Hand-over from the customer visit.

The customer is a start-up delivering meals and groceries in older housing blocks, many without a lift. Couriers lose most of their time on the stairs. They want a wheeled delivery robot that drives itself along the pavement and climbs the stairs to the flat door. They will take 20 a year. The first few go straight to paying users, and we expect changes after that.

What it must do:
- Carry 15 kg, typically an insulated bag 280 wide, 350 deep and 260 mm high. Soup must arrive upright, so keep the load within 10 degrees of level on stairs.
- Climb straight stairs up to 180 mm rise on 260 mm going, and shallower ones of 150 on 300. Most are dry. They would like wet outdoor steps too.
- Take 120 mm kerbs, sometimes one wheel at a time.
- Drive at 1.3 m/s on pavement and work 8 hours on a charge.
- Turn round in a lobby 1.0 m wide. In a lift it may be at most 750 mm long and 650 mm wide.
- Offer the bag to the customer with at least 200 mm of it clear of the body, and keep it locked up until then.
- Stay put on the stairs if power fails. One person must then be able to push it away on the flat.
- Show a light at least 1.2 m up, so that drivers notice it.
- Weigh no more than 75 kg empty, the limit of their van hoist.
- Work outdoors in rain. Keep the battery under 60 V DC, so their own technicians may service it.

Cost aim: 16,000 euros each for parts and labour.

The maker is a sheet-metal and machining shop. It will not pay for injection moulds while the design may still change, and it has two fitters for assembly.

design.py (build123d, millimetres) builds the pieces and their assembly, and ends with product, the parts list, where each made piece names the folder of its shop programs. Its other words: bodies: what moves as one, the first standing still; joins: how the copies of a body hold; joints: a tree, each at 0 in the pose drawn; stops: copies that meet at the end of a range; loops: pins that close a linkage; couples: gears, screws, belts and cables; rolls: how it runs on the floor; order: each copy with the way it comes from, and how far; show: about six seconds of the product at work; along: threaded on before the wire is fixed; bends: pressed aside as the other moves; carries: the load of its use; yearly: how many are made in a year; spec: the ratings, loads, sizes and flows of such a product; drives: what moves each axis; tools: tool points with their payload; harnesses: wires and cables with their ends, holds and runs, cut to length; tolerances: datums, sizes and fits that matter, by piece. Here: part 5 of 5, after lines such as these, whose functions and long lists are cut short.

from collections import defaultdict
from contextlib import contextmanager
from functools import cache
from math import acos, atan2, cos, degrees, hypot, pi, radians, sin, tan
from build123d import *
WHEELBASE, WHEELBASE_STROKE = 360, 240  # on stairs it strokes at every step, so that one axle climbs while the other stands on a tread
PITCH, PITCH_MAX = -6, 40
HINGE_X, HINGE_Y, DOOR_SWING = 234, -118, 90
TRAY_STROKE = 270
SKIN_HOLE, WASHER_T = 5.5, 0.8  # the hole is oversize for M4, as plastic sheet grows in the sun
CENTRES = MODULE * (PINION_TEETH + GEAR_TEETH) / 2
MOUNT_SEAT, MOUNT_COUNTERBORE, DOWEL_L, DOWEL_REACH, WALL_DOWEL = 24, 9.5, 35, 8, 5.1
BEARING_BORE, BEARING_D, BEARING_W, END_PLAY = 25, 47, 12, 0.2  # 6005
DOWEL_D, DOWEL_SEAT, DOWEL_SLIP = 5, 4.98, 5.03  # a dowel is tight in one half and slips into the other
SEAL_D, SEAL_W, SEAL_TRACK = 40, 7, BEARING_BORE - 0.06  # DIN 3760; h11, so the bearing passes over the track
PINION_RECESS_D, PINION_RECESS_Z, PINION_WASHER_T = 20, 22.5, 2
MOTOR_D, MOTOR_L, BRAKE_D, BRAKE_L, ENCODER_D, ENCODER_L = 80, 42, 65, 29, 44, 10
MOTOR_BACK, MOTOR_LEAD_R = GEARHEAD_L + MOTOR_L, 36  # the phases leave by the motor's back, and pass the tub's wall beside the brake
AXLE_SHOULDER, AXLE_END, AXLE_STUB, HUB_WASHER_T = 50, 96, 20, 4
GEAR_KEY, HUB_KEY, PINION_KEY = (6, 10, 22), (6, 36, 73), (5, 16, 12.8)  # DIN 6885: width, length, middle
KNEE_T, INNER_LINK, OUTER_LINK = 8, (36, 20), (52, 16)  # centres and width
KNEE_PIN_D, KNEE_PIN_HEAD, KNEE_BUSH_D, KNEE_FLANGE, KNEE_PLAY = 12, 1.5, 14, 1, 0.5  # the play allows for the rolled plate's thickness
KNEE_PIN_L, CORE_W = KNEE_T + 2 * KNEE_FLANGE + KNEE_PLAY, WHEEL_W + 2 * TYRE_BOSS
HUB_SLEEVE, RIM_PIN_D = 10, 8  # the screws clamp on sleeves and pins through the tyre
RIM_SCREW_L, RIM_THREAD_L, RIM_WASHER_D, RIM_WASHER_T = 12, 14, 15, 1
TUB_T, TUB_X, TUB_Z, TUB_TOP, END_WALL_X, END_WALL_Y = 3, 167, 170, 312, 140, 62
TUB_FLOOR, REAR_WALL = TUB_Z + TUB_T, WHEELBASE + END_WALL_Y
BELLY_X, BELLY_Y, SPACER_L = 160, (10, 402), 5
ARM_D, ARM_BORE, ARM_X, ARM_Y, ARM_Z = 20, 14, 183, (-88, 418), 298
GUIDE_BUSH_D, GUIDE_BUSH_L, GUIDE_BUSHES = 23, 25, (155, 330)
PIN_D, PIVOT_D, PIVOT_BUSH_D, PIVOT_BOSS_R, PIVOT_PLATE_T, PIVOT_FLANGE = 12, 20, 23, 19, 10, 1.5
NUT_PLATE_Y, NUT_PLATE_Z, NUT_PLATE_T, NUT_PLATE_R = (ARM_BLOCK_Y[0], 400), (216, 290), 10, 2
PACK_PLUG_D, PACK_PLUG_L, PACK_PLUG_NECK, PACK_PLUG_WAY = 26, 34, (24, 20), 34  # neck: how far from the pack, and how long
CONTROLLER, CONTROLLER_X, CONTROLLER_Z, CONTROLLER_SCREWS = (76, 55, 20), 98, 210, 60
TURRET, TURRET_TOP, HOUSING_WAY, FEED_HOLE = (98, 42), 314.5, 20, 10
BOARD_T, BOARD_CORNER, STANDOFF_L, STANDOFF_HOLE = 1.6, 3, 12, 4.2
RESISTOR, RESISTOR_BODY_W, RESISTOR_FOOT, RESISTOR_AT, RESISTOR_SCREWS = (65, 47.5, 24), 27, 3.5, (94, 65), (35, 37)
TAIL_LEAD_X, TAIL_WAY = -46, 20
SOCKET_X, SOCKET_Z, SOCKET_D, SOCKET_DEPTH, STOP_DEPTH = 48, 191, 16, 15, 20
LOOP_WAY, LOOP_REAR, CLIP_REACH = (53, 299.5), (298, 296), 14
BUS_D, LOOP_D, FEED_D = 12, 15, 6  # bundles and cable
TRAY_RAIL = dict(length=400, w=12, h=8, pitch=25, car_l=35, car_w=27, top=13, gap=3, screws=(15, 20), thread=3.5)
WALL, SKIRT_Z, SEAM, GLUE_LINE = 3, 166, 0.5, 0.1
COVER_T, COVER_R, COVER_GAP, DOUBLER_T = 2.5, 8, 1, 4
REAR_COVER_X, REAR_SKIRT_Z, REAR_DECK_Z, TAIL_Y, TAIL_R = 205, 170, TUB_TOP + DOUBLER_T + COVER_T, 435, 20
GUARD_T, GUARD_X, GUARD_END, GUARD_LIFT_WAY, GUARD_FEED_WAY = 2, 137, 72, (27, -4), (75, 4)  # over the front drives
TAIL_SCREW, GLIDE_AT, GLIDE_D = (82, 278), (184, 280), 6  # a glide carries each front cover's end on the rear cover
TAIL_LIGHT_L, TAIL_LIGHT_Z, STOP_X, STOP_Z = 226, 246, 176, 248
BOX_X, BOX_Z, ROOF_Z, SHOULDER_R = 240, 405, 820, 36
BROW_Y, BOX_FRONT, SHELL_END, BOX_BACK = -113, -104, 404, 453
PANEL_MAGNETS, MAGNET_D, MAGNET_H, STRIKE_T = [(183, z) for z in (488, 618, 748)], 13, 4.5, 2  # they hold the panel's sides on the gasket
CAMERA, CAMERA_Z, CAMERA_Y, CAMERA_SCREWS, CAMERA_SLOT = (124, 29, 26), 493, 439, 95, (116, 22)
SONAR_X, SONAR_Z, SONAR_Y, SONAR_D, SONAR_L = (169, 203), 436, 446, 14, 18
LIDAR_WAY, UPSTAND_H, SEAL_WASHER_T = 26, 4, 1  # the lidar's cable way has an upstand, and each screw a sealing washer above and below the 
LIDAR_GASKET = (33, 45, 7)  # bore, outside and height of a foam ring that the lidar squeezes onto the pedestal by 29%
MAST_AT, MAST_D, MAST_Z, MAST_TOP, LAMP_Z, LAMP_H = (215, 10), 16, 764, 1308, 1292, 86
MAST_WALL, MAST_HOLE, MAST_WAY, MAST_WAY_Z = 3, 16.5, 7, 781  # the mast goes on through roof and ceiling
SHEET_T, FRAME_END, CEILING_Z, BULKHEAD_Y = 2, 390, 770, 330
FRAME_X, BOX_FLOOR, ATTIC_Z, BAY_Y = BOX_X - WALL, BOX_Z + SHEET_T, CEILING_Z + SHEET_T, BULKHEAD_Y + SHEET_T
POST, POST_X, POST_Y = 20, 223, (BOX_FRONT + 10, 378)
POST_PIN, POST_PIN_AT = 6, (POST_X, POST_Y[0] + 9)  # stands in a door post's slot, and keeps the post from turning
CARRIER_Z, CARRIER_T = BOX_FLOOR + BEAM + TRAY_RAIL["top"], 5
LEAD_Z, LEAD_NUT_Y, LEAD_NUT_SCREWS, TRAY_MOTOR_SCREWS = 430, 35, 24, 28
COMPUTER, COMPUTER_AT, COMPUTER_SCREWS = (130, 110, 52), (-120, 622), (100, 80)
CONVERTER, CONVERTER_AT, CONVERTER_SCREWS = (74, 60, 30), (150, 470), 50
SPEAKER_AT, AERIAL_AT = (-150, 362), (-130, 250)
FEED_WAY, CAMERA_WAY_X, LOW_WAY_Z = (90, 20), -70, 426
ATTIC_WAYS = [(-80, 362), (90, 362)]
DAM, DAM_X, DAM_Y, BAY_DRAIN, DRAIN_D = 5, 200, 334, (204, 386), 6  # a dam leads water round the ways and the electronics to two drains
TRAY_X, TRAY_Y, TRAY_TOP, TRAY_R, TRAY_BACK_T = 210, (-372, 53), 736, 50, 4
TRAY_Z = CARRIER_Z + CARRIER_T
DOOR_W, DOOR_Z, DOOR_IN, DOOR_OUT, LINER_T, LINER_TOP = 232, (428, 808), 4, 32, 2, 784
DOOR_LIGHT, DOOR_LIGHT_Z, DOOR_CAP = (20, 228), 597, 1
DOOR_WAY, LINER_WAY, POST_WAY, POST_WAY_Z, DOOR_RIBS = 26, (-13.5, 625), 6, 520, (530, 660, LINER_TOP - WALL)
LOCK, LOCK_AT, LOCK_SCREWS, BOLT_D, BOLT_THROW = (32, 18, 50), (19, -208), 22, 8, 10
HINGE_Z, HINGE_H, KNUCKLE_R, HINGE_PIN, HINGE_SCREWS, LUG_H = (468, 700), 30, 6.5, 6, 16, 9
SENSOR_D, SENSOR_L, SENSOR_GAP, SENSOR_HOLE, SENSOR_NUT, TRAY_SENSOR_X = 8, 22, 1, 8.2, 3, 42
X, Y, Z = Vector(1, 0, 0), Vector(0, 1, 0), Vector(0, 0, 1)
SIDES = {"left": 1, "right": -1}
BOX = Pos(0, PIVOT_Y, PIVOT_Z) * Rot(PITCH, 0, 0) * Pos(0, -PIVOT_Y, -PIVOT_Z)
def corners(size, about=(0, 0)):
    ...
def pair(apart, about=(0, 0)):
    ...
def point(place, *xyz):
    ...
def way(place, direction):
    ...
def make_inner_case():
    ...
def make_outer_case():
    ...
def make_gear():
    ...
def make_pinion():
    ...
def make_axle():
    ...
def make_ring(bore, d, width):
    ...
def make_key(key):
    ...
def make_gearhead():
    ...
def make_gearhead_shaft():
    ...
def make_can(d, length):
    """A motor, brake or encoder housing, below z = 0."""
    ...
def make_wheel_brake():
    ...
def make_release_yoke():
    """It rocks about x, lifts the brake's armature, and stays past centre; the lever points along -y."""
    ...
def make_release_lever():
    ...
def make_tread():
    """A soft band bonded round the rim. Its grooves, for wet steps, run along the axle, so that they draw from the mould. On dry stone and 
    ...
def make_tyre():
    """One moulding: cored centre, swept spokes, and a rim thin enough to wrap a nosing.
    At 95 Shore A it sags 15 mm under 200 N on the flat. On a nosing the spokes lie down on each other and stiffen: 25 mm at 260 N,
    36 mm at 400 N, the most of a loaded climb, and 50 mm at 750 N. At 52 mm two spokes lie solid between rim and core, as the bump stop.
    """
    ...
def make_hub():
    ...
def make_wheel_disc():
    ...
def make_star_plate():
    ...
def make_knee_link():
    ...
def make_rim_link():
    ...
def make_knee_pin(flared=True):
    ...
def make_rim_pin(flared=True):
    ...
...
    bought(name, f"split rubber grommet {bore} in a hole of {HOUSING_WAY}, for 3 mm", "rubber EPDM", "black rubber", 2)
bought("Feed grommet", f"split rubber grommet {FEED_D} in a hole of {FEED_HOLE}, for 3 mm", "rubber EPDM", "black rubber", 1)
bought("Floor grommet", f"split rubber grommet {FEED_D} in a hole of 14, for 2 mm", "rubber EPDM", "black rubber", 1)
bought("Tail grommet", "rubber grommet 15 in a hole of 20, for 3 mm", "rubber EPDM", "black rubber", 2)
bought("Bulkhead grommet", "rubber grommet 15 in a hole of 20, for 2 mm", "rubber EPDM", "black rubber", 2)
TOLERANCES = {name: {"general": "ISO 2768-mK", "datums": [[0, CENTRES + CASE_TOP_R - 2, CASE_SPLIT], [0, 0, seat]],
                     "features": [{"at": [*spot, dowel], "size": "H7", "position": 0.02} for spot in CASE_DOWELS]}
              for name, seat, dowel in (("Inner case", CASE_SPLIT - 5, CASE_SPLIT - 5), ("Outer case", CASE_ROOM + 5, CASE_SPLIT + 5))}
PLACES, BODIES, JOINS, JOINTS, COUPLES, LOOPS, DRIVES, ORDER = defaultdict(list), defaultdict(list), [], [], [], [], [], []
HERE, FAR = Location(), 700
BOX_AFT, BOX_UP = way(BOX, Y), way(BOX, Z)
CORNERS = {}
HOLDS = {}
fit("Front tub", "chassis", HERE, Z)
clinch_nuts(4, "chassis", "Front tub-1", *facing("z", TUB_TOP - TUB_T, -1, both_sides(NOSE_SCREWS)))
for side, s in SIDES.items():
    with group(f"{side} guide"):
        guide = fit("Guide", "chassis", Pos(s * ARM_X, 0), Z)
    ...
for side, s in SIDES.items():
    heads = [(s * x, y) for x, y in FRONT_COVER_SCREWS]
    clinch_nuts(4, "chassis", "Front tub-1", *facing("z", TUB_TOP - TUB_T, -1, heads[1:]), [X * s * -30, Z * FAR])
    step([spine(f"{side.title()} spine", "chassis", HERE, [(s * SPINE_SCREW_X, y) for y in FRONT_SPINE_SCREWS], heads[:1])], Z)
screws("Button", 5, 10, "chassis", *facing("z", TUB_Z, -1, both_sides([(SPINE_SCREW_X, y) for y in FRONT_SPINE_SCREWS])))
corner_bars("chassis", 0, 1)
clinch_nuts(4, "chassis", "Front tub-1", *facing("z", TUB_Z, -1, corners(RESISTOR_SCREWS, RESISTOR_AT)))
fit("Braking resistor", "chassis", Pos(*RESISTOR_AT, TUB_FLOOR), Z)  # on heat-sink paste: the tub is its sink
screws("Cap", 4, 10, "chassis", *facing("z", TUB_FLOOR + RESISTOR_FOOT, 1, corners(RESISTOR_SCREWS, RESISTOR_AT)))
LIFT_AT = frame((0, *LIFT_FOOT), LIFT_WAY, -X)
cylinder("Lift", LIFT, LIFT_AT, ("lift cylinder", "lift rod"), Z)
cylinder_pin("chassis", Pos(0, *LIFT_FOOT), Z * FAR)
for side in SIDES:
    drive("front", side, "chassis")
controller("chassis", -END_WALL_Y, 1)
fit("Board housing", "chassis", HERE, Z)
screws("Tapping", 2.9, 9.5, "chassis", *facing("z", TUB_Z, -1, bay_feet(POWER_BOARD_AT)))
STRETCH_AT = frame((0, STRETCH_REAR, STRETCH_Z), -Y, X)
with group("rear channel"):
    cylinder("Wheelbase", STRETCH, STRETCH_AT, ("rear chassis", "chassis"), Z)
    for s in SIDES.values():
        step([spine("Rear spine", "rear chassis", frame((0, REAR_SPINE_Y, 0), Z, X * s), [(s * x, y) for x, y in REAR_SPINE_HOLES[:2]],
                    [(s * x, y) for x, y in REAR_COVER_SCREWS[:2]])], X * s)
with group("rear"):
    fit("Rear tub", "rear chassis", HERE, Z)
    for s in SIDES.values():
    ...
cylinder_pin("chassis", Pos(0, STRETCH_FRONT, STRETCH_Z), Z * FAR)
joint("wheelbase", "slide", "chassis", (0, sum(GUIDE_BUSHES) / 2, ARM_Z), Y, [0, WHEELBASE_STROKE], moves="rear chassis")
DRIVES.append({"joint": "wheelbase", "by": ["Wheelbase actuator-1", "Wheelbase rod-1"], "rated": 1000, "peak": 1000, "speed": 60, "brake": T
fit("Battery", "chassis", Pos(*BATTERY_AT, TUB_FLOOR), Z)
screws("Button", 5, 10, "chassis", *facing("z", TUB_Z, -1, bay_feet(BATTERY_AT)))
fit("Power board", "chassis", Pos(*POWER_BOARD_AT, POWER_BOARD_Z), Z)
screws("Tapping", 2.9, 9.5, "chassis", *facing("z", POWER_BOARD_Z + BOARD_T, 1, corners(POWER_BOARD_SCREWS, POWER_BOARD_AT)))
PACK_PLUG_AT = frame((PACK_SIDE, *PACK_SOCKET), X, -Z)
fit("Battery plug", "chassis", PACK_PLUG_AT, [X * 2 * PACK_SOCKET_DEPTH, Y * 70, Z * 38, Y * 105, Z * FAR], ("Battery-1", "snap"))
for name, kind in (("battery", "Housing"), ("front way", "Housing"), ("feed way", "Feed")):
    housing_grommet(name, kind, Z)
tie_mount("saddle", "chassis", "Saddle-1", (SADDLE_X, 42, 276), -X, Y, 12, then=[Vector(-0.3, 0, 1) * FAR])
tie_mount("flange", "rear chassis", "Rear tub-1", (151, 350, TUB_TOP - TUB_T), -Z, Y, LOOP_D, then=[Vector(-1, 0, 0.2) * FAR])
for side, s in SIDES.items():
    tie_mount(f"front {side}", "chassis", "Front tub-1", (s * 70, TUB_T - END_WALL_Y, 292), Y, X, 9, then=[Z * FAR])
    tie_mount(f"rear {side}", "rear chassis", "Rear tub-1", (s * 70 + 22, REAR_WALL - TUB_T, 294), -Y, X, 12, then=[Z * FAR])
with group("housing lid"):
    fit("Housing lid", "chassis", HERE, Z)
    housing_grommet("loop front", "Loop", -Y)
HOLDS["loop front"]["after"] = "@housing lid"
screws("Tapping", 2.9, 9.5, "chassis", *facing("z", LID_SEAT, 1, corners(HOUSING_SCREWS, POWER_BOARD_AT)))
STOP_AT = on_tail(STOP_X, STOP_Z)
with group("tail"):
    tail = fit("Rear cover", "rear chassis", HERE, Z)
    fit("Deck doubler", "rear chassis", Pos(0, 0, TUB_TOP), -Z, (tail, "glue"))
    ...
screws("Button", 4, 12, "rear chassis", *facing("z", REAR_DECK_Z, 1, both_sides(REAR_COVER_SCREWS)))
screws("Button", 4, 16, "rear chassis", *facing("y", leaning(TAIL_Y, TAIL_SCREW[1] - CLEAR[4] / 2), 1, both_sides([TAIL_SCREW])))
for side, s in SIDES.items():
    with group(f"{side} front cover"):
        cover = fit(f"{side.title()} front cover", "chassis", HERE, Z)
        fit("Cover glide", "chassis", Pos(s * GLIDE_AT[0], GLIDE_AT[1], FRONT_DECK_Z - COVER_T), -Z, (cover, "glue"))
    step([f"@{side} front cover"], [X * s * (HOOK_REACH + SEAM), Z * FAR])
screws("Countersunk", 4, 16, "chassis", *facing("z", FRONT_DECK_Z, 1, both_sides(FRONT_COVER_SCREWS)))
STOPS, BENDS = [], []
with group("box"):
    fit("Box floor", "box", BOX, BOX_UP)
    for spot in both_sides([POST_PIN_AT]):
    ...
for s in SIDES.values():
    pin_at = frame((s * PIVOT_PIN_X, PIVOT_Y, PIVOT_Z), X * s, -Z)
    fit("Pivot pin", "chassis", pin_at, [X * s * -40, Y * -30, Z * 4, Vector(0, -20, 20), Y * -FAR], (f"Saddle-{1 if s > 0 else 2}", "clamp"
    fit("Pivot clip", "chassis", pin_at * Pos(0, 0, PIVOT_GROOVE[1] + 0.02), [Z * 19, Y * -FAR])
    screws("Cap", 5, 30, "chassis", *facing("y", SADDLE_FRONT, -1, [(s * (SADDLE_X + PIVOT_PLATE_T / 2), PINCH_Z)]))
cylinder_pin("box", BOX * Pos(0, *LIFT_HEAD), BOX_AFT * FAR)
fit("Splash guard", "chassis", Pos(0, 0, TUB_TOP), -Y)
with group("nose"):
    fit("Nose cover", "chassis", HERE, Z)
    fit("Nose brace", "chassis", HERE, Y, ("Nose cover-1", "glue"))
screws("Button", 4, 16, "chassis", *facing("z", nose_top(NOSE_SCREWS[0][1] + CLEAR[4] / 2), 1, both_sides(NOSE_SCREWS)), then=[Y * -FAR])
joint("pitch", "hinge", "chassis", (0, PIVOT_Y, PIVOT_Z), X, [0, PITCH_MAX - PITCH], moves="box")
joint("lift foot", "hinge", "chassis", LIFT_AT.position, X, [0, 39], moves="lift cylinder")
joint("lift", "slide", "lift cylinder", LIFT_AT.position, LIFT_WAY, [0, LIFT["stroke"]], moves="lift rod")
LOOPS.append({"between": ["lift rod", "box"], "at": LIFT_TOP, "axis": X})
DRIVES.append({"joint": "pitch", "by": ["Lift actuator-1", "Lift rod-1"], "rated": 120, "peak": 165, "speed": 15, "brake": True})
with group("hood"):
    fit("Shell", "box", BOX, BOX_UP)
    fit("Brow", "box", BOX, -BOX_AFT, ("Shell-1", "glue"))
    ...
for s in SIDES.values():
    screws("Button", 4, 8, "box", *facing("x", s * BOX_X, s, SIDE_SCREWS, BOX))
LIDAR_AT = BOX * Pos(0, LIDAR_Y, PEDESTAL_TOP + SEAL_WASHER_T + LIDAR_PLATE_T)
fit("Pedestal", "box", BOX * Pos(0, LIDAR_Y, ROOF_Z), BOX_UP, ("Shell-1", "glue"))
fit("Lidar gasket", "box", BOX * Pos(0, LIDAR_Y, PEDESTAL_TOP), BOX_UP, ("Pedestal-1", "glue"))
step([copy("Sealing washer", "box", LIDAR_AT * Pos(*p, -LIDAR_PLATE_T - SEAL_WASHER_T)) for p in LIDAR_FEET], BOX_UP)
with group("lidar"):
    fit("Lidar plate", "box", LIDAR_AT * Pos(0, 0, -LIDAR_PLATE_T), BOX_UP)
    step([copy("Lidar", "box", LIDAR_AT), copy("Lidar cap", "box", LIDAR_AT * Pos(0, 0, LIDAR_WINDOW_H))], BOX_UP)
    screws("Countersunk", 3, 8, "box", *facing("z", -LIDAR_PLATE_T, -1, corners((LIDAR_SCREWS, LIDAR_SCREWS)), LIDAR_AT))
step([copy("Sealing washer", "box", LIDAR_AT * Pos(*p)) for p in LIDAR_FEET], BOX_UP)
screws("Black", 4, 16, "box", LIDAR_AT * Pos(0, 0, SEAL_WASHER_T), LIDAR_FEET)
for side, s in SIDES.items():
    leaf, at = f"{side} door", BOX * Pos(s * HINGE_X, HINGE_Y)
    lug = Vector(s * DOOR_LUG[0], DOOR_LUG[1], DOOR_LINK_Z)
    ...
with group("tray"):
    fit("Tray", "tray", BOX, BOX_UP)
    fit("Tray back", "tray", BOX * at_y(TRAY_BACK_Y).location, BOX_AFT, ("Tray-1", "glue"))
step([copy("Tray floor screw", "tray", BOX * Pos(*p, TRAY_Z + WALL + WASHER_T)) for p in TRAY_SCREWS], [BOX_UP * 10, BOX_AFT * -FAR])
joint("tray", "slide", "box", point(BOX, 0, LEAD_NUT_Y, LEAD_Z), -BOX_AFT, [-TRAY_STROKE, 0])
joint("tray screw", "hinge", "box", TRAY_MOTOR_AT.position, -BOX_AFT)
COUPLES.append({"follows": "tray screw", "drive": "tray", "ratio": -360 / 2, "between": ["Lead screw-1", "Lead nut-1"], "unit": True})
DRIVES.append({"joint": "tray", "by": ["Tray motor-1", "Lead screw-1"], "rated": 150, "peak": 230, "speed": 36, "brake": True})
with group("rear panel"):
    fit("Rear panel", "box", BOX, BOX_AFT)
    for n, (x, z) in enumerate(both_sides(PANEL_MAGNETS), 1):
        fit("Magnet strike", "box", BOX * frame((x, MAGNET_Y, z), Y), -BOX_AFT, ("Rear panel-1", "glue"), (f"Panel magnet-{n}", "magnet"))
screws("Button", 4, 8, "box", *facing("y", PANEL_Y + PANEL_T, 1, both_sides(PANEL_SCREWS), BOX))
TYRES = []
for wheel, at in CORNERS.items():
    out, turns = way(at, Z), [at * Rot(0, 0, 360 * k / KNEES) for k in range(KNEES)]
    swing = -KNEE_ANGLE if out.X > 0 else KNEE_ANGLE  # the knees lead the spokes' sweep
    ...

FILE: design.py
# ---------------------------------------------------------------- Wiring
# Rails
#   48 V battery, 40 A fuse and BMS in the pack, switched on by the main switch: power board J1, 2 x AWG8. All loads together take 32.1 A
#   48 V drives, 29.9 A, behind the 50 A relays K1 and K2 in series; plug-in fuses of 15 A for a wheel (J2, J3), 5 A for a cylinder (J8, J9)
#   48 V box, 4 A fuse, ahead of the relays: J5, box feed, converter
#   24 V, 5 A, from the converter: box board J2. 12 V, 0.5 A, and 3.3 V on the power board; 5 V, 0.5 A, and 3.3 V on the box board
#   24 V for the motors of tray, doors and locks, behind the box board's relays K1 and K2 in series
# Loads
#   Wheel motors, brakes and encoders: a controller each (6.3 A, 14.3 A for seconds), on the front or rear bus
#   Lift (2.5 A) and wheelbase (2.2 A) actuators: their own drives, brake and encoders, on the front and rear bus
#   CAN: one twisted pair from the box board by the power board and every drive in turn to the rear right controller, terminated at both
#   Stop button: each contact drops one relay of the box board at once, and one of the power board after 0.8 s, by a timer without software.
#   Meanwhile the wheels ramp down at 0.3 g, in 0.53 s from full speed. Each timer also drops a line, SAFE_A or SAFE_B, that runs beside CAN
#   to every drive: without it the drive's hardware cuts gate drive and brake coil, even while a rolling motor keeps the drive alive
#   Loss of the battery: the wheel controllers ramp down on the motors' own energy, which holds up bus, logic and relays until the robot stands.
#   The main switch acts 2 s late, after the same ramp. The robot runs 1.5 m/s only with the wheelbase fully out, and otherwise 0.6 m/s
#   Braking resistor: chopper, power board J6; 364 W at 54.6 V, against 285 W at the start of the ramp
#   Tail light: power board J4. Charge socket and main switch: through J4 and J7 to the BMS
#   Door motors (limit 1 A) and tray motor (limit 2 A) with their encoders and position sensors: a DRV8871 each, box board J4 to J6
#   Door locks (0.2 A each) with their end switches: one DRV8871 for both, box board J7 and J8
#   Lights: MOSFETs, box board J7 to J11. Ultrasonic sensors: J12 and J13. Lidar, 0.7 A: J14, in one lead with its Ethernet
#   Computer, 1.3 A with CAN: box board J3. It feeds the cameras over USB, and the speaker

HARNESSES = []
LENGTHS = {  # free lengths between ends and holds, run by run
    "Battery": [61, 85, 100], "Front bus": [52, 80, 85, 64, 110, 108, 120, 140, 135, 145, 85, 80], "Stop button": [75],
    "Rear bus": [140, 148, 125, 490, 55, 95, 105, 63, 100, 120, 145, 141, 105, 100, 142, 90],
    "Box feed": [65, 220, 109, 150, 265], "Converter": [95], "Lidar": [200, 315, 165],
    "Computer": [85], "Front camera": [205, 145, 150, 70], "Rear camera": [135], "Speaker": [145], "Aerial": [135, 130, 135, 42], "Tray motor": [118, 140, 80],
    "Left door motor": [118, 146, 270, 275, 150, 80], "Left door": [125, 165, 270, 140, 8, 200, 90, 115, 122], "Left sonars": [205, 75, 100],
    "Right door motor": [118, 162, 265, 145, 158, 150, 80], "Right door": [120, 130, 165, 270, 140, 8, 200, 90, 115, 122], "Right sonars": [118, 185, 95, 130],
    "Side light": [105, 112], "Rear light": [145], "Mast lamp": [105, 150, 180, 645]}
CABLE_D = {"2x0.08": 3, "4x0.08": 3.3, "8x0.08": 3.8, "2x0.14": 3.5, "3x0.14": 3.5, "4x0.14": 3.9, "6x0.14": 4.5, "2x0.34": 4.6,
           "3x0.75": 5.7, "6x0.34": FEED_D}
CHASSIS_WIRED, BAY_WIRED = HOLDS["rear right"]["tie"], "@hood"


def harness(name, after, ends, runs, holds=None, **conductors):
    """runs: ends, holds and points in turn; the free lengths come from LENGTHS."""
    lengths, known, laid = iter(LENGTHS.get(name, [])), {**HOLDS, **(holds or {})}, []
    for run in runs:
        run = run if isinstance(run, dict) else {"via": run}
        via = [item for stop in run["via"][:-1] for item in ([stop, next(lengths, 0)] if isinstance(stop, str) else [stop])]
        laid.append({**run, "via": via + run["via"][-1:]})
    used = {stop: known[stop] for run in laid for stop in run["via"] if isinstance(stop, str) and stop not in ends}
    HARNESSES.append({"name": name, "after": after, "ends": ends, "holds": used, "runs": laid, **conductors})


def cable(mm2, start, finish, cores, kind="cable"):
    """start and finish: an end with its first pin, or with all its pins. cores: net, colour, amps."""
    size = f"{len(cores)}x{mm2}"
    pins = [pins if pins[1:] else range(pins[0], pins[0] + len(cores)) for _, *pins in (start, finish)]
    return {"kind": f"{size} {kind}", "d": CABLE_D[size], "from": start[0], "to": finish[0],
            "cores": [[net, str(a), str(b), colour, amps] for (net, colour, amps), a, b in zip(cores, *pins)]}


def lead(name, after, start, finish, *through, wires=(), cables=(), holds=None, cover=None):
    """A harness without branches, from end a to end b. wires: net, size and colour, amps, in the order of the pins."""
    run = {"via": ["a", *through, "b"], **({"cover": cover} if cover else {})}
    singles = [[net, f"a.{pin}", f"b.{pin}", *rest] for pin, (net, *rest) in enumerate(wires, 1)]
    harness(name, after, {"a": start, "b": finish}, [run], holds, **({"cables": cables} if cables else {"wires": singles}))


def pin_to_pin(mm2, cores, kind="cable"):
    return [cable(mm2, ("a", 1), ("b", 1), cores, kind)]


def end_on(piece, by, at, out, row=X, base=HERE, **more):
    return {"on": piece, "by": by, "at": point(base, *at), "out": way(base, out), "row": way(base, row), **more}


def power_plug(ref, **more):
    return {"board": "Power board-1", "ref": ref, "keyed": "each lead reaches its own socket only", **more}


def box_plug(ref, **more):
    return {"board": "Box board-1", "ref": ref, "keyed": "each lead reaches its own socket only", **more}


def in_box(*xyz):
    return point(BOX, *xyz)


def attic_way(x):
    """The middle of a slot in the ceiling, clear of its cut edges."""
    return in_box(x, ATTIC_WAYS[0][1], CEILING_Z)


def wheel_feeds(left, right):
    """A fused supply each for two wheel controllers."""
    return [wire for pin, side, net in ((1, "left", left), (2, "right", right)) for wire in (
        [net, f"bus.{pin}", f"{side}.1", "AWG14 silicone red", 6.3], ["GND", f"bus.{pin + 2}", f"{side}.2", "AWG14 silicone black", 6.3])]


def signal_cable(start, finish, *nets):
    return cable(0.14, start, finish, [(net, colour, 0.05) for net, colour in zip(nets, ("yellow", "green", "brown", "white"))], "twisted pair robot cable")


def daisy_chain(unit, can):
    """CAN and both stop channels, from the board by the left controller and a cylinder to the right controller."""
    hops = ((("data", 3), ("left can", 1)), (("left can", 5), (unit, 3)), ((unit, 7), ("right can", 1)))
    return [signal_cable(a, b, f"{can}H", f"{can}L", "SAFE_A", "SAFE_B") for a, b in hops]


def twin(out, back, amps):
    return [(out, "red", amps), (back, "black", amps)]


def bus_ends(first):
    return {f"{side}{kind}": plug for side, plugs in zip(SIDES, BUS_PLUGS[first:]) for kind, plug in zip(("", " can"), plugs)}


def cylinder_lead(name, unit, place):
    return end_on(f"{name} actuator-1", "lead", (0, unit["offset"] + GEARBOX_R, sum(unit["gearbox"]) / 2), Y, base=place)


ENCODER_CORES = [(net, colour, 0.05) for net, colour in zip(("+5V", "GND", "A", "B", "Z", "HALL_U", "HALL_V", "HALL_W"),
                                                            ("red", "black", "white", "grey", "brown", "yellow", "green", "blue"))]
BUS_PLUGS = []
for n, (wheel, at) in enumerate(CORNERS.items(), 1):
    s, lean, corner = way(at, Z).X, 1 if "front" in wheel else -1, wheel.removesuffix(" wheel").capitalize()
    motor = point(at, 0, CENTRES, 0)
    socket_y, socket_z = at.position.Y - lean * (END_WALL_Y - 12), CONTROLLER_Z + CONTROLLER[1] / 2
    slant = Vector(0, -lean * cos(radians(50)), sin(radians(50)))
    tails = [end_on(f"Wheel {piece}-{n}", "lead", Vector(s * x, motor.Y, motor.Z) + root, out, row) for piece, x, root, out, row in (
        ("motor", TUB_X - MOTOR_BACK, Z * MOTOR_LEAD_R, X * -s, Y), ("brake", 54, slant * BRAKE_D / 2, slant, X), ("encoder", 39, slant * ENCODER_D / 2, slant, X))]
    plugs = [end_on(f"Wheel controller-{n}", by, (s * x, socket_y, socket_z), Z, **({"exit": Y * lean} if "M8" in by else {}))
             for by, x in (("MR30 3", 98), ("M8 4", 82), ("M8 8", 67), ("Mega-Fit 2x1", 128), ("JST GH 9", 113))]
    BUS_PLUGS.append(plugs[3:])
    LENGTHS.update({f"{corner} phases": [140], f"{corner} brake": [70], f"{corner} encoder": [76]})
    lead(f"{corner} phases", CHASSIS_WIRED, tails[0], plugs[0], (s * 56, motor.Y - lean * 24, motor.Z + 50),
         cables=pin_to_pin(0.75, [(phase, colour, 6) for phase, colour in zip("UVW", ("brown", "black", "grey"))]))
    lead(f"{corner} brake", CHASSIS_WIRED, tails[1], plugs[1],
         cables=pin_to_pin(0.14, [*twin("BRAKE+", "BRAKE-", 0.25), ("RELEASED", "white", 0.01), ("GND", "grey", 0.01)]))
    lead(f"{corner} encoder", CHASSIS_WIRED, tails[2], plugs[2], cables=pin_to_pin(0.08, ENCODER_CORES, "screened cable"))

harness("Battery", CHASSIS_WIRED,
        {"power": power_plug("J1"), "bms": power_plug("J7"),
         "pack": end_on("Battery-1", "M23 8", (0, *PACK_PLUG_NECK[::-1]), Y, base=PACK_PLUG_AT, drawn="Battery plug-1", amps=50, mm2=10)},
        [["power", "battery"], ["bms", "battery"], {"via": ["battery", "pack"], "cover": "braid"}],
        wires=[["GND", "power.1", "pack.1", "AWG8 silicone black", 32.1], ["+48V", "power.2", "pack.2", "AWG8 silicone red", 32.1],
               ["CHARGE_P", "bms.1", "pack.3", "AWG20 red", 4], ["CHARGE_N", "bms.2", "pack.4", "AWG20 black", 4]],
        cables=[signal_cable(("bms", 4, 5, 3, 6), ("pack", 6, 7, 5, 8), "CANH", "CANL", "ON_A", "ON_B")])

harness("Front bus", CHASSIS_WIRED,
        {"bus": power_plug("J2"), "data": power_plug("J8"), "dump": power_plug("J6"), **bus_ends(0), "lift": cylinder_lead("Lift", LIFT, LIFT_AT),
         "resistor": end_on("Braking resistor-1", "lead", (RESISTOR_AT[0] + RESISTOR[0] / 2, RESISTOR_AT[1], TUB_FLOOR + RESISTOR[2] / 2), X, Y)},
        [["bus", "front way"], ["data", "front way"], ["dump", "front way"], {"via": ["front way", "saddle"], "cover": "braid"},
         ["front way", (134, 82, 250), "resistor"], ["saddle", (126, 5, 274), "left"], ["saddle", (122, 5, 270), "left can"],
         ["saddle", "front left"], ["front left", "lift"],
         ["front left", "front right", "right"], ["front right", "right can"]],
        wires=[*wheel_feeds("V_FL", "V_FR"),
               ["V_LIFT", "data.1", "lift.1", "AWG20 silicone red", 2.5], ["GND", "data.2", "lift.2", "AWG20 silicone black", 2.5],
               ["V_DRIVE", "dump.1", "resistor.1", "AWG18 silicone red", 6.7], ["DUMP", "dump.2", "resistor.2", "AWG18 silicone white", 6.7]],
        cables=[*daisy_chain("lift", "CAN"), signal_cable(("right can", 5), ("data", 7), "CANH>AFT_CANH", "CANL>AFT_CANL")])

# The stop button's lead has a plug, so that the rear cover comes off
STOP_PLUG = {"by": "JST SM 4", "at": (140, 382, 266), "row": Y, "body": "rear chassis"}
STOP_CORES = [("+12V", "orange", 0.1), ("STOP_A", "brown", 0.1), ("+12V", "red", 0.1), ("STOP_B", "violet", 0.1)]
lead("Stop button", STOP_NUT, end_on("Stop button-1", "solder", (0, 0, -STOP_DEPTH), -Z, -Y, STOP_AT, pitch=3.5),
     {**STOP_PLUG, "out": -Z, "mates": "Rear bus.stop"}, *((x, 396, STOP_Z) for x in (TUB_X, TUB_X - TUB_T - NUT_PLATE_T)),
     wires=[(net, f"AWG26 flex {colour}", amps) for net, colour, amps in STOP_CORES], cover="sleeve")
TURRET_BEND = (68, TURRET_Y + 26, LOOP_WAY[1] - 8)
harness("Rear bus", CHASSIS_WIRED,
        {**{end: power_plug(ref, fitted_in_place=True) for end, ref in (("bus", "J3"), ("data", "J9"), ("tail", "J4"))}, **bus_ends(2),
         "base": cylinder_lead("Wheelbase", STRETCH, STRETCH_AT), "stop": {**STOP_PLUG, "out": Z, "mates": "Stop button.b"},
         "switch": end_on("Main switch-1", "solder", (SOCKET_X, REAR_WALL - SOCKET_DEPTH, SOCKET_Z), -Y, pitch=5),
         "charge": end_on("Charge socket-1", "solder", (-SOCKET_X, REAR_WALL - SOCKET_DEPTH, SOCKET_Z), -Y, pitch=5),
         "light": end_on("Tail light-1", "JST PH 2", (TAIL_LEAD_X, leaning(TAIL_Y, TAIL_LIGHT_Z), TAIL_LIGHT_Z), -Y)},
        [*([end, TURRET_BEND, "loop front"] for end in ("bus", "data", "tail")),
         {"via": ["loop front", (52, 120, 294), (104, 58, 294), (153, 120, 294), "loop rear", "flange"], "cover": "braid"},
         ["flange", "left"], ["flange", "left can"], ["flange", "stop"], ["flange", "rear left"],
         ["rear left", "base"], ["rear left", (44, 392, 240), "switch"], ["rear left", "rear right"],
         ["rear right", "right"], ["rear right", "right can"], ["rear right", (-50, 383, 228), "charge"], ["rear right", (-55, 395, 265), "light"]],
        wires=wheel_feeds("V_RL", "V_RR"),
        cables=[*daisy_chain("base", "AFT_CAN"), *(cable(*line, "robot cable") for line in (
            (0.34, ("data", 1), ("base", 1), twin("V_BASE", "GND", 2.2)),
            (0.34, ("tail", 1, 6), ("charge", 1), twin("CHARGE_P", "CHARGE_N", 4)),
            (0.08, ("tail", 2, 7), ("switch", 1), twin("ON_A", "ON_B", 0.1)),
            (0.08, ("tail", 5, 10), ("light", 1), twin("+12V", "TAIL_N", 0.1)),
            (0.08, ("tail", 3, 8, 4, 9), ("stop", 1), STOP_CORES)))])

FEED_HOLDS = {"floor": {"by": "Floor grommet-1", "at": in_box(*FEED_WAY, BOX_Z + 1), "along": BOX_UP},
              "feed front": HOLDS["feed front"], "feed rear": HOLDS["feed rear"]}
lead("Box feed", CHASSIS_WIRED, power_plug("J5"), box_plug("J1", after="@box", fitted_in_place=True),
     "feed way", (62, 36, 278), (*GUARD_FEED_WAY, GUARD_TOP), "floor", in_box(FEED_WAY[0], FEED_WAY[1] + 22, CARRIER_Z - 12), "feed front", "feed rear",
     in_box(FEED_WAY[0], BAY_Y, LOW_WAY_Z), in_box(95, 388, 500),
     holds={name: {**hold, "after": "@box"} for name, hold in FEED_HOLDS.items()},
     cables=pin_to_pin(0.34, [("V_BOX", "red", 2.2), ("CANH", "yellow", 0.05), ("STOP_A", "brown", 0.02),
                              ("GND", "black", 2.2), ("CANL", "green", 0.05), ("STOP_B", "violet", 0.02)], "twisted pair robot cable"))
lead("Converter", "@box", box_plug("J2"), end_on("Converter-1", "lead", (CONVERTER_AT[0], BAY_Y + 18, CONVERTER_AT[1] + CONVERTER[1] / 2), Z, base=BOX),
     wires=[("+24V", "AWG18 silicone yellow", 5), ("V_BOX", "AWG18 silicone red", 2.2), ("GND", "AWG18 silicone black", 5), ("GND", "AWG18 silicone black", 2.2)])


def computer_port(by, x, up):
    return end_on("Computer-1", by, (x, BAY_Y + 28, COMPUTER_AT[1] + up * COMPUTER[1] / 2), Z * up, base=BOX)


harness("Computer", "@box",
        {"a": box_plug("J3"), "b": end_on("Computer-1", "Micro-Fit 2x2", (COMPUTER_AT[0] + COMPUTER[0] / 2, BAY_Y + 34, COMPUTER_AT[1]), X, Z, BOX)},
        [{"via": ["a", "b"], "cover": "twisted"}],
        wires=[["V_PC", "a.1", "b.1", "AWG20 red", 1.3], ["CANH", "a.2", "b.2", "AWG26 yellow", 0.05],
               ["GND", "a.4", "b.3", "AWG20 black", 1.3], ["CANL", "a.5", "b.4", "AWG26 green", 0.05]])
USB = [{"kind": "USB cable", "d": 3.5, "from": "a", "to": "b", "amps": 0.5}]
lead("Front camera", "Bulkhead grommet-2", computer_port("USB-C", CAMERA_WAY_X, -1) | {"after": "Computer-1"},
     end_on("Depth camera-1", "USB-C", (*FRONT_CAMERA_LEAD, BOX_Z), Z, base=BOX, exit=BOX_AFT),
     in_box(CAMERA_WAY_X, BAY_Y, LOW_WAY_Z), "camera rear", "camera middle", "camera front", cables=USB)
lead("Rear camera", BAY_WIRED, computer_port("USB-C", -100, -1), end_on("Depth camera-2", "USB-C", (-20, CAMERA_Y, CAMERA_Z), -Y, base=BOX), cables=USB)
lead("Speaker", "@box", computer_port("JST PH 2", SPEAKER_AT[0], -1), end_on("Speaker-1", "lead", (*SPEAKER_AT, BOX_FLOOR + 18), Z, base=BOX),
     cables=pin_to_pin(0.14, twin("SPEAKER+", "SPEAKER-", 0.5)))
RADIOS = {"lte": -145, "wifi": -125, "gnss": -105}
harness("Aerial", "@box",
        {**{radio: computer_port("SMA", x, 1) | {"keyed": "each lead bears the name of its socket"} for radio, x in RADIOS.items()},
         "puck": end_on("Aerial-1", "lead", (AERIAL_AT[0], AERIAL_AT[1] + 29, ATTIC_Z + 7), Y, base=BOX)},
        [*([radio, in_box(-120 + 6 * k, 366, CEILING_Z - 10), "aerial"] for k, radio in enumerate(RADIOS, -1)), ["aerial", "puck"]],
        cables=[{"kind": "coax RG174", "d": 2.8, "from": radio, "to": "puck"} for radio in RADIOS])
harness("Lidar", "@box", {"data": computer_port("RJ45", -70, 1), "supply": box_plug("J14"), "b": end_on("Lidar-1", "push-pull 10", (0, 0, 0), -Z, base=LIDAR_AT)},
        [["data", in_box(-55, 345, 780), "lidar"], ["supply", attic_way(-44), in_box(-42, DAM_Y, 790), "lidar"], {"via": ["lidar", "b"], "cover": "sleeve"}],
        cables=[cable(0.14, ("supply", 1), ("b", 9), twin("V_LIDAR", "GND", 0.7)), {"kind": "Cat6 slim cable", "d": 4.2, "from": "data", "to": "b"}])


def motor_harness(title, name, amps, plug, motor, sensors, runs):
    """A motor with its encoder, and the position sensors of its axis."""
    cores = [(f"{name}_M1", "red", amps), (f"{name}_M2", "white", amps), ("+3V3", "blue", 0.02),
             ("GND", "black", 0.02), (f"{name}_A", "yellow", 0.01), (f"{name}_B", "green", 0.01)]
    harness(title, "@box", {"a": plug, "motor": motor, **sensors}, runs,
            cables=[cable(0.14, ("a", 1), ("motor", 1), cores),
                    *(sensor_cable(7 + 3 * k, state, f"{name}_{state.upper()}", 0.01) for k, state in enumerate(sensors))])


def sensor_cable(pin, sensor, signal, amps):
    return cable(0.14, ("a", pin), (sensor, 1), [("+5V", "brown", amps), (signal, "black", amps), ("GND", "blue", amps)])


def sensor_lead(n):
    return end_on(f"Position sensor-{n}", "lead", (0, 0, SENSOR_L), Z, base=PLACES["Position sensor"][n - 1])


def light_cable(switch, amps):
    return pin_to_pin(0.14, twin("V_LIGHT", f"{switch}_N", amps))


motor_harness("Tray motor", "TRAY", 1.2, box_plug("J6"), end_on("Tray motor-1", "lead", (0, BAY_Y + TRAY_MOTOR_L, LEAD_Z), Y, base=BOX),
              {"home": sensor_lead(1)}, [["a", "tray riser", "motor"], ["tray riser", "home"]])
for n, (side, s) in enumerate(SIDES.items(), 1):
    motor_ties, door_ties = ["right motor across"] * (s < 0) + [f"{side} motor"], [f"{side} door riser"] + ["right door across"] * (s < 0)
    motor_harness(f"{side.title()} door motor", side.upper(), 0.5, box_plug(f"J{3 + n}"),
                  end_on(f"Door motor-{n}", "lead", (s * DOOR_MOTOR_AT[0], DOOR_MOTOR_AT[1] + 73.5, ATTIC_Z + 12.5), Y, base=BOX),
                  {"open": sensor_lead(2 * n), "shut": sensor_lead(2 * n + 1)},
                  [["a", f"{side} motor riser", attic_way(ATTIC_WAYS[1][0] + s * 46), *motor_ties, "motor"], [motor_ties[-1], f"{side} sensors"],
                   [f"{side} sensors", in_box(s * 142, -55, ATTIC_Z + 22), "open"], [f"{side} sensors", "shut"]])
    # The door's cable loses its jacket at the post, so that only its fine cores cross the hinge
    hinge_at, post_tie = BOX * Pos(s * HINGE_X, HINGE_Y), HOLDS[f"{side} post"]
    cores = [*twin("V_LIGHT", "WHITE_N", 0.05), ("LOCK_M1", "white", 0.2), ("LOCK_M2", "blue", 0.2),
             (f"{side.upper()}_BOLTED", "grey", 0.01), ("GND", "green", 0.01)]
    pins = ("light.1", "light.2", "lock.1", "lock.2", "lock.3", "lock.4")
    harness(f"{side.title()} door", "@box",
            {"a": box_plug(f"J{6 + n}", fitted_in_place=True),
             "strip": {"by": "strip", "body": "box", "at": post_tie["at"] + post_tie["along"] * 8, "along": post_tie["along"]},
             "light": end_on(f"Door light-{n}", "lead", (s * DOOR_OUT, -DOOR_WAY, DOOR_LIGHT_Z), X * -s, Z, hinge_at),
             "lock": end_on(f"Door lock-{n}", "JST PH 4", (s * LOCK_AT[0], LOCK_AT[1], DOOR_Z[0] + WALL + LOCK[2]), Z, Y, hinge_at,
                            fitted_in_place=True)},
            [["a", *door_ties, in_box(s * 216, BAY_Y + 4, 460), f"{side} door rear", f"{side} door front", f"{side} post", "strip"],
             {"via": ["strip", *(in_box(s * POST_X, POST_Y[0] + dy, POST_WAY_Z) for dy in (POST / 2, -POST / 2)),
                      in_box(s * POST_X, HINGE_Y - 4, 570), point(hinge_at, s * DOOR_IN, LINER_WAY[0], LINER_WAY[1] - 4), f"{side} leaf"],
              "cover": "sleeve"},
             [f"{side} leaf", point(hinge_at, s * 16, -70, DOOR_LIGHT_Z), "light"], {"via": [f"{side} leaf", f"{side} lock", "lock"], "cover": "sleeve"}],
            {name: {**HOLDS[name], "after": HOLDS[name]["tie"]} for name in (f"{side} leaf", f"{side} lock")},
            cables=[cable(0.14, ("a", 1), ("strip", 1), cores, "robot cable")],
            wires=[[net, f"strip.{k}", pin, f"0.14 mm2 flex {colour}", amps] for k, (pin, (net, colour, amps)) in enumerate(zip(pins, cores), 1)])
    sensors = {name: end_on(f"Ultrasonic sensor-{2 * n - 1 + k}", "lead", (s * SONAR_X[k], SONAR_Y - SONAR_L, SONAR_Z), -Y, base=BOX)
               for k, name in enumerate(("inner", "outer"))}
    harness(f"{side.title()} sonars", BAY_WIRED, {"a": box_plug(f"J{11 + n}"), **sensors},
            [["a", *["right sonar riser"] * (s < 0), f"{side} sonar"], *([f"{side} sonar", name] for name in sensors)],
            cables=[sensor_cable(1 + 4 * k, name, f"SONAR{2 * n - 1 + k}", 0.02) for k, name in enumerate(sensors)])
lead("Side light", BAY_WIRED, box_plug("J9"), end_on("Side light-1", "lead", (*STRIP_LEAD, ROOF_Z), -Z, base=BOX),
     "side light riser", attic_way(70), cables=light_cable("WHITE", 0.3))
lead("Rear light", BAY_WIRED, box_plug("J10"), end_on("Rear light-1", "lead", (REAR_STRIP_LEAD[0], BOX_BACK, REAR_STRIP_LEAD[1]), -Y, base=BOX),
     cables=light_cable("RED", 0.25))
lead("Mast lamp", BAY_WIRED, box_plug("J11"), end_on("Mast lamp-1", "lead", (*MAST_AT, MAST_TOP - 12), -Z, base=BOX),
     "mast riser", attic_way(117), "mast rear", "mast front", in_box(MAST_AT[0], MAST_AT[1] + MAST_D / 2, MAST_WAY_Z),
     *(in_box(*MAST_AT, z) for z in range(MAST_WAY_Z + 6, MAST_TOP - 30, 60)), cables=light_cable("MAST", 0.1))


def copies(name, piece):
    return [place * piece for place in PLACES[name]]


if __name__ == "__main__":
    assembly = Compound(children=[
        *copies("Front tub", make_front_tub()),  # Front tub
        *copies("Rear tub", make_rear_tub()),  # Rear tub
        *copies("Left spine", make_left_spine()),  # Left spine
        *copies("Right spine", make_right_spine()),  # Right spine
        *copies("Rear spine", make_rear_spine()),  # Rear spine
        *copies("Belly plate", make_belly_plate()),  # Belly plate
        *copies("Ceiling", make_ceiling()),  # Ceiling
        *copies("Bulkhead", make_bulkhead()),  # Bulkhead
        *copies("Box floor", make_box_floor()),  # Box floor
        *copies("Clevis", make_clevis()),  # Clevis
        *copies("Inner case", make_inner_case()),  # Inner case
        *copies("Outer case", make_outer_case()),  # Outer case
        *copies("Hub", make_hub()),  # Hub
        *copies("Wheel disc", make_wheel_disc()),  # Wheel disc
        *copies("Star plate", make_star_plate()),  # Star plate
        *copies("Knee link", make_knee_link()),  # Knee link
        *copies("Rim link", make_rim_link()),  # Rim link
        *copies("Guide", make_guide()),  # Guide
        *copies("Guide shim", make_guide_shim()),  # Guide shim
        *copies("Arm block", make_arm_block()),  # Arm block
        *copies("Saddle", make_saddle()),  # Saddle
        *copies("Pivot arm", make_pivot_arm()),  # Pivot arm
        *copies("Rail beam", make_rail_beam()),  # Rail beam
        *copies("Carrier", make_carrier()),  # Carrier
        *copies("Lidar plate", make_lidar_plate()),  # Lidar plate
        *copies("Hinge block", make_hinge_block()),  # Hinge block
        *copies("Door crank", make_door_crank()),  # Door crank
        *copies("Door link", make_door_link()),  # Door link
        *copies("Corner bar", make_corner_bar()),  # Corner bar
        *copies("Keeper", make_keeper()),  # Keeper
        *copies("Nut plate", make_nut_plate()),  # Nut plate
        *copies("Post", make_post()),  # Post
        *copies("Mast", make_mast()),  # Mast
        *copies("Axle", make_axle()),  # Axle
        *copies("Gear", make_gear()),  # Gear
        *copies("Pinion", make_pinion()),  # Pinion
        *copies("Pivot pin", make_pivot_pin()),  # Pivot pin
        *copies("Cylinder pin", make_cylinder_pin()),  # Cylinder pin
        *copies("Knee pin", make_knee_pin()),  # Knee pin

        *copies("Rim pin", make_rim_pin()),  # Rim pin
        *copies("Tyre", make_tyre()),  # Tyre
        *copies("Tread", make_tread()),  # Tread
        *copies("Door seal", make_door_seal()),  # Door seal
        *copies("Jamb seal", make_jamb_seal()),  # Jamb seal
        *copies("Wall buffer", make_wall_buffer()),  # Wall buffer
        *copies("Pedestal", make_pedestal()),  # Pedestal
        *copies("Mast foot", make_mast_foot()),  # Mast foot
        *copies("Left front cover", make_left_front_cover()),  # Left front cover
        *copies("Left wedge", make_left_wedge()),  # Left wedge
        *copies("Left door", make_left_door()),  # Left door
        *copies("Right front cover", make_right_front_cover()),  # Right front cover
        *copies("Right wedge", make_right_wedge()),  # Right wedge
        *copies("Right door", make_right_door()),  # Right door
        *copies("Board housing", make_board_housing()),  # Board housing
        *copies("Housing lid", make_housing_lid()),  # Housing lid
        *copies("Nose cover", make_nose_cover()),  # Nose cover
        *copies("Nose brace", make_nose_brace()),  # Nose brace
        *copies("Splash guard", make_splash_guard()),  # Splash guard
        *copies("Rear cover", make_rear_cover()),  # Rear cover
        *copies("Deck doubler", make_deck_doubler()),  # Deck doubler
        *copies("Tail boss", make_tail_boss()),  # Tail boss
        *copies("Shell", make_shell()),  # Shell
        *copies("Brow", make_brow()),  # Brow
        *copies("Rear cap", make_rear_cap()),  # Rear cap
        *copies("Lap strip", make_lap_strip()),  # Lap strip
        *copies("Sill lip", make_sill_lip()),  # Sill lip
        *copies("Panel boss", make_panel_boss()),  # Panel boss
        *copies("Magnet post", make_magnet_post()),  # Magnet post
        *copies("Sonar holder", make_sonar_holder()),  # Sonar holder
        *copies("Camera bracket", make_camera_bracket()),  # Camera bracket
        *copies("Rear panel", make_rear_panel()),  # Rear panel
        *copies("Tray", make_tray()),  # Tray
        *copies("Tray back", make_tray_back()),  # Tray back
        *copies("Door liner", make_door_liner()),  # Door liner
        *copies("Rear lens", make_rear_lens()),  # Rear lens
        *copies("Lamp shade", make_lamp_shade()),  # Lamp shade
        *copies("Power board", make_power_board()),  # Power board
        *copies("Box board", make_box_board()),  # Box board
        *copies("Gearhead", make_gearhead()),  # Gearhead
        *copies("Gearhead shaft", make_gearhead_shaft()),  # Gearhead shaft
        *copies("Wheel motor", make_can(MOTOR_D, MOTOR_L)),  # Wheel motor
        *copies("Wheel brake", make_wheel_brake()),  # Wheel brake
        *copies("Release yoke", make_release_yoke()),  # Release yoke
        *copies("Release lever", make_release_lever()),  # Release lever
        *copies("Wheel encoder", make_can(ENCODER_D, ENCODER_L)),  # Wheel encoder
        *copies("Bearing outer ring", make_ring(32.4, BEARING_D, BEARING_W)),  # Bearing outer ring
        *copies("Bearing inner ring", make_ring(BEARING_BORE, 32, BEARING_W)),  # Bearing inner ring
        *copies("Shaft seal", make_ring(SEAL_TRACK, SEAL_D, SEAL_W)),  # Shaft seal
        *copies("Case dowel", make_dowel(DOWEL_D, DOWEL_L)),  # Case dowel
        *copies("Pinion washer", make_ring(5.3, 18, PINION_WASHER_T)),  # Pinion washer
        *copies("Gear key", make_key(GEAR_KEY)),  # Gear key
        *copies("Hub key", make_key(HUB_KEY)),  # Hub key
        *copies("Pinion key", make_key(PINION_KEY)),  # Pinion key
        *copies("Hub washer", make_ring(8.4, 23, HUB_WASHER_T)),  # Hub washer
        *copies("Lock nut M5", make_lock_nut()),  # Lock nut M5
        *copies("Insert M4", make_insert()),  # Insert M4
        *copies("Board standoff", make_ring(3, STANDOFF_HOLE, STANDOFF_L)),  # Board standoff
        *copies("Pin clip", make_e_clip(PIN_GROOVE[0], 18.5, 7.6, 1.1)),  # Pin clip
        *copies("Pivot clip", make_e_clip(PIVOT_GROOVE[0], 23, 10.4, 1.3)),  # Pivot clip
        *copies("Post pin", make_turned([(0, -0.5), (8, -0.5), (8, 0), (POST_PIN, 0), (POST_PIN, 9), (POST_PIN - 1, 10), (0, 10)])),  # Post pin
        *copies("Hinge pin", make_dowel(HINGE_PIN, 50)),  # Hinge pin
        *copies("Clinch nut M4", make_clinch_nut(4)),  # Clinch nut M4
        *copies("Clinch nut M5", make_clinch_nut(5)),  # Clinch nut M5
        *copies("Tray floor screw", make_washer_screw(4, 8, 9, WASHER_T)),  # Tray floor screw
        *copies("Rim screw", make_washer_screw(5, RIM_SCREW_L, RIM_WASHER_D, RIM_WASHER_T)),  # Rim screw
        *copies("Hub sleeve", make_ring(6.4, HUB_SLEEVE, CORE_W)),  # Hub sleeve
        *copies("Panel gasket", make_panel_gasket()),  # Panel gasket
        *copies("Floor gasket", make_floor_gasket()),  # Floor gasket
        *copies("Ceiling dam", make_ceiling_dam()),  # Ceiling dam
        *copies("Lidar gasket", make_ring(*LIDAR_GASKET)),  # Lidar gasket
        *copies("Sealing washer", make_ring(4.3, 9, SEAL_WASHER_T)),  # Sealing washer
        *copies("Panel magnet", make_puck(MAGNET_D, MAGNET_H)),  # Panel magnet
        *copies("Magnet strike", make_puck(MAGNET_D, STRIKE_T)),  # Magnet strike
        *copies("Camera gasket", make_camera_gasket()),  # Camera gasket
        *copies("Edge tape", make_edge_tape()),  # Edge tape
        *copies("Post bush", make_bush(4.6, POST_WAY, POST, 8, 1)),  # Post bush
        *copies("Hinge bush", make_bush(HINGE_PIN + 0.06, HINGE_PIN + 2, 9, 12, 1)),  # Hinge bush
        *copies("Pivot bush", make_bush(PIVOT_D + 0.06, PIVOT_BUSH_D, PIVOT_PLATE_T, 30, PIVOT_FLANGE)),  # Pivot bush
        *copies("Cover glide", make_turned([(0, -0.7), (6, -0.7), (12, -0.1), (12, 0), (GLIDE_D - 0.1, 0), (GLIDE_D - 0.1, COVER_T), (0, COVER_T)])),  # Cover glide
        *copies("Spacer", make_ring(5.3, 8, SPACER_L)),  # Spacer
        *copies("Slot nut", make_slot_nut()),  # Slot nut
        *copies("Lidar standoff", make_hexagon(8, 4, LIDAR_POST_L)),  # Lidar standoff
        *copies("Knee bush", make_bush(KNEE_PIN_D - 0.04, KNEE_BUSH_D - 0.14, KNEE_T / 2 - 0.1, 20, KNEE_FLANGE)),  # Knee bush
        *copies("Guide bush", make_ring(ARM_D + 0.08, GUIDE_BUSH_D, GUIDE_BUSH_L)),  # Guide bush
        *copies("Slide arm", make_slide_arm()),  # Slide arm
        *copies("Tray rail", make_rail(TRAY_RAIL)),  # Tray rail
        *copies("Tray carriage", make_carriage(TRAY_RAIL)),  # Tray carriage
        *copies("Lift actuator", make_lift_body()),  # Lift actuator
        *copies("Lift motor", make_can(*LIFT["motor"])),  # Lift motor
        *copies("Lift rod", make_cylinder_rod(LIFT)),  # Lift rod
        *copies("Wheelbase actuator", make_stretch_body()),  # Wheelbase actuator
        *copies("Wheelbase motor", make_can(*STRETCH["motor"])),  # Wheelbase motor
        *copies("Wheelbase rod", make_cylinder_rod(STRETCH)),  # Wheelbase rod
        *copies("Tray motor", make_tray_motor()),  # Tray motor
        *copies("Lead screw", make_lead_screw()),  # Lead screw
        *copies("Lead nut", make_lead_nut()),  # Lead nut
        *copies("Door motor", make_door_motor()),  # Door motor
        *copies("Door motor shaft", make_door_motor_shaft()),  # Door motor shaft
        *copies("Door lock", make_door_lock()),  # Door lock
        *copies("Lock bolt", make_lock_bolt()),  # Lock bolt
        *copies("Position sensor", make_puck(SENSOR_D, SENSOR_L)),  # Position sensor
        *copies("Sensor nut", make_hexagon(11, SENSOR_D, SENSOR_NUT)),  # Sensor nut
        *copies("Battery", make_battery()),  # Battery
        *copies("Battery plug", make_battery_plug()),  # Battery plug
        *copies("Wheel controller", make_cased(CONTROLLER, pair(CONTROLLER_SCREWS), 4, 8)),  # Wheel controller
        *copies("Braking resistor", make_resistor()),  # Braking resistor
        *copies("Computer", make_cased(COMPUTER, corners(COMPUTER_SCREWS), 4, 15)),  # Computer
        *copies("Converter", make_cased(CONVERTER, pair(CONVERTER_SCREWS), 4, 8)),  # Converter
        *copies("Aerial", make_turned([(0, 0), (60, 0), (56, 14, 4), (0, 14)])),  # Aerial
        *copies("Speaker", make_turned([(0, 3), (32, 0), (40, 0), (40, 10), (24, 18), (0, 18)])),  # Speaker
        *copies("Lidar", make_lidar()),  # Lidar
        *copies("Lidar cap", make_lidar_cap()),  # Lidar cap
        *copies("Depth camera", make_camera()),  # Depth camera
        *copies("Ultrasonic sensor", make_can(SONAR_D, SONAR_L)),  # Ultrasonic sensor
        *copies("Side light", make_side_light()),  # Side light
        *copies("Door light", make_light_bar(DOOR_LIGHT[1] - DOOR_LIGHT[0])),  # Door light
        *copies("Tail light", make_light_bar(TAIL_LIGHT_L)),  # Tail light
        *copies("Rear light", make_rear_light()),  # Rear light
        *copies("Mast lamp", make_turned([(0, -12), (9.9, -12), (9.9, 56, 3), (0, 56)])),  # Mast lamp
        *copies("Stop button", make_turned([(0, -STOP_DEPTH), (SOCKET_D, -STOP_DEPTH), (SOCKET_D, 0), (24, 0), (24, 7), (15, 7), (15, 10), (0, 10)])),  # Stop button
        *copies("Stop button head", make_turned([(0, 10), (40, 10), (40, 20, 5), (0, 23)])),  # Stop button head
        *copies("Main switch", make_panel_part(3.5)),  # Main switch
        *copies("Charge socket", make_panel_part(-6)),  # Charge socket
        *copies("Panel nut", make_hexagon(19, SOCKET_D, 3)),  # Panel nut
        *copies("Tie mount", make_tie_mount()),  # Tie mount

        *copies("Large cable clip", make_p_clip(LOOP_D)),  # Large cable clip
        *copies("Housing grommet", make_grommet(BUS_D, HOUSING_WAY, WALL)),  # Housing grommet
        *copies("Loop grommet", make_grommet(LOOP_D, HOUSING_WAY, WALL)),  # Loop grommet
        *copies("Feed grommet", make_grommet(FEED_D, FEED_HOLE, WALL)),  # Feed grommet
        *copies("Floor grommet", make_grommet(FEED_D, 14, SHEET_T)),  # Floor grommet
        *copies("Tail grommet", make_grommet(15, TAIL_WAY, TUB_T)),  # Tail grommet
        *copies("Bulkhead grommet", make_grommet(15, 20, SHEET_T)),  # Bulkhead grommet
        *copies("Button screw M6x16, nylon patch", make_screw("ISO7380", 6, 16)),  # Button screw M6x16, nylon patch
        *copies("Button screw M5x10, nylon patch", make_screw("ISO7380", 5, 10)),  # Button screw M5x10, nylon patch
        *copies("Button screw M5x12, nylon patch", make_screw("ISO7380", 5, 12)),  # Button screw M5x12, nylon patch
        *copies("Cap screw M5x12, thread lock", make_screw("ISO4762", 5, 12)),  # Cap screw M5x12, thread lock
        *copies("Cap screw M5x30, thread lock", make_screw("ISO4762", 5, 30)),  # Cap screw M5x30, thread lock
        *copies("Cap screw M5x35, thread lock", make_screw("ISO4762", 5, 35)),  # Cap screw M5x35, thread lock
        *copies("Cap screw M4x10, thread lock", make_screw("ISO4762", 4, 10)),  # Cap screw M4x10, thread lock
        *copies("Tapping screw", make_screw("TAPPING", 2.9, 9.5)),  # Tapping screw
        *copies("Button screw M3x6, nylon patch", make_screw("ISO7380", 3, 6)),  # Button screw M3x6, nylon patch
        *copies("Button screw M5x16, nylon patch", make_screw("ISO7380", 5, 16)),  # Button screw M5x16, nylon patch
        *copies("Button screw M4x12, nylon patch", make_screw("ISO7380", 4, 12)),  # Button screw M4x12, nylon patch
        *copies("Button screw M4x16, nylon patch", make_screw("ISO7380", 4, 16)),  # Button screw M4x16, nylon patch
        *copies("Countersunk screw M4x16, nylon patch", make_screw("ISO10642", 4, 16)),  # Countersunk screw M4x16, nylon patch
        *copies("Cap screw M5x25, thread lock", make_screw("ISO4762", 5, 25)),  # Cap screw M5x25, thread lock
        *copies("Cap screw M3x8, thread lock", make_screw("ISO4762", 3, 8)),  # Cap screw M3x8, thread lock
        *copies("Cap screw M5x16, thread lock", make_screw("ISO4762", 5, 16)),  # Cap screw M5x16, thread lock
        *copies("Button screw M4x8, nylon patch", make_screw("ISO7380", 4, 8)),  # Button screw M4x8, nylon patch
        *copies("Countersunk screw M3x8, nylon patch", make_screw("ISO10642", 3, 8)),  # Countersunk screw M3x8, nylon patch
        *copies("Countersunk screw M3x10, nylon patch", make_screw("ISO10642", 3, 10)),  # Countersunk screw M3x10, nylon patch
        *copies("Set screw M4x6, thread lock", make_screw("ISO4026", 4, 6)),  # Set screw M4x6, thread lock
        *copies("Cap screw M4x12, thread lock", make_screw("ISO4762", 4, 12)),  # Cap screw M4x12, thread lock
        *copies("Black screw M4x16, nylon patch", make_screw("ISO7380", 4, 16)),  # Black screw M4x16, nylon patch
        *copies("Shoulder screw, thread lock", make_screw("SHOULDER", 4, SHOULDER_SCREW_L)),  # Shoulder screw, thread lock
        *copies("Black screw M5x16, nylon patch", make_screw("ISO7380", 5, 16)),  # Black screw M5x16, nylon patch
        *copies("Button screw M8x20, nylon patch", make_screw("ISO7380", 8, 20)),  # Button screw M8x20, nylon patch
        *copies("Black screw M6x55, nylon patch", make_screw("ISO7380", 6, 55)),  # Black screw M6x55, nylon patch
    ])

product = {
    "name": "Four-wheeled stair-climbing delivery robot",
    "yearly": 20,
    "pieces": PIECES,
    "bodies": dict(BODIES),
    "joins": JOINS,
    "joints": JOINTS,
    "stops": STOPS,
    "bends": BENDS,
    "loops": LOOPS,
    "couples": COUPLES,
    "drives": DRIVES,
    "tools": [{"on": "Tray-1", "at": point(BOX, 0, sum(TRAY_Y) / 2, TRAY_Z + WALL), "payload_kg": 15}],
    "rolls": {"along": [0, -1, 0], "wheels": TYRES},
    "harnesses": HARNESSES,
    "tolerances": TOLERANCES,
    "order": ORDER,
    "carries": [{"on": ["Tray-1"], "newtons": 150}],
    "spec": {"grams": 60000, "volts": 48, "watts": 110, "run_hours": 8, "use": "vehicle, outdoor"},
    "show": [
        {"move": {"tray": -TRAY_STROKE, "pitch": -PITCH}, "seconds": 1},
        {"move": {"left door": -DOOR_SWING, "right door": -DOOR_SWING}, "seconds": 0.8},
        {"move": {"left bolt": BOLT_THROW, "right bolt": BOLT_THROW}, "seconds": 0.2},
        {"light": True, "move": {"roll": 400, "wheelbase": WHEELBASE_STROKE}, "seconds": 1.2},
        {"move": {"pitch": 40}, "seconds": 1},
        {"move": {"pitch": 0, "wheelbase": 0, "roll": 0}, "seconds": 1.2},
        {"move": {"left bolt": 0, "right bolt": 0}, "seconds": 0.2},
        {"move": {"left door": 0, "right door": 0}, "seconds": 0.7},
        {"move": {"tray": 0}, "seconds": 0.8},
    ],
}
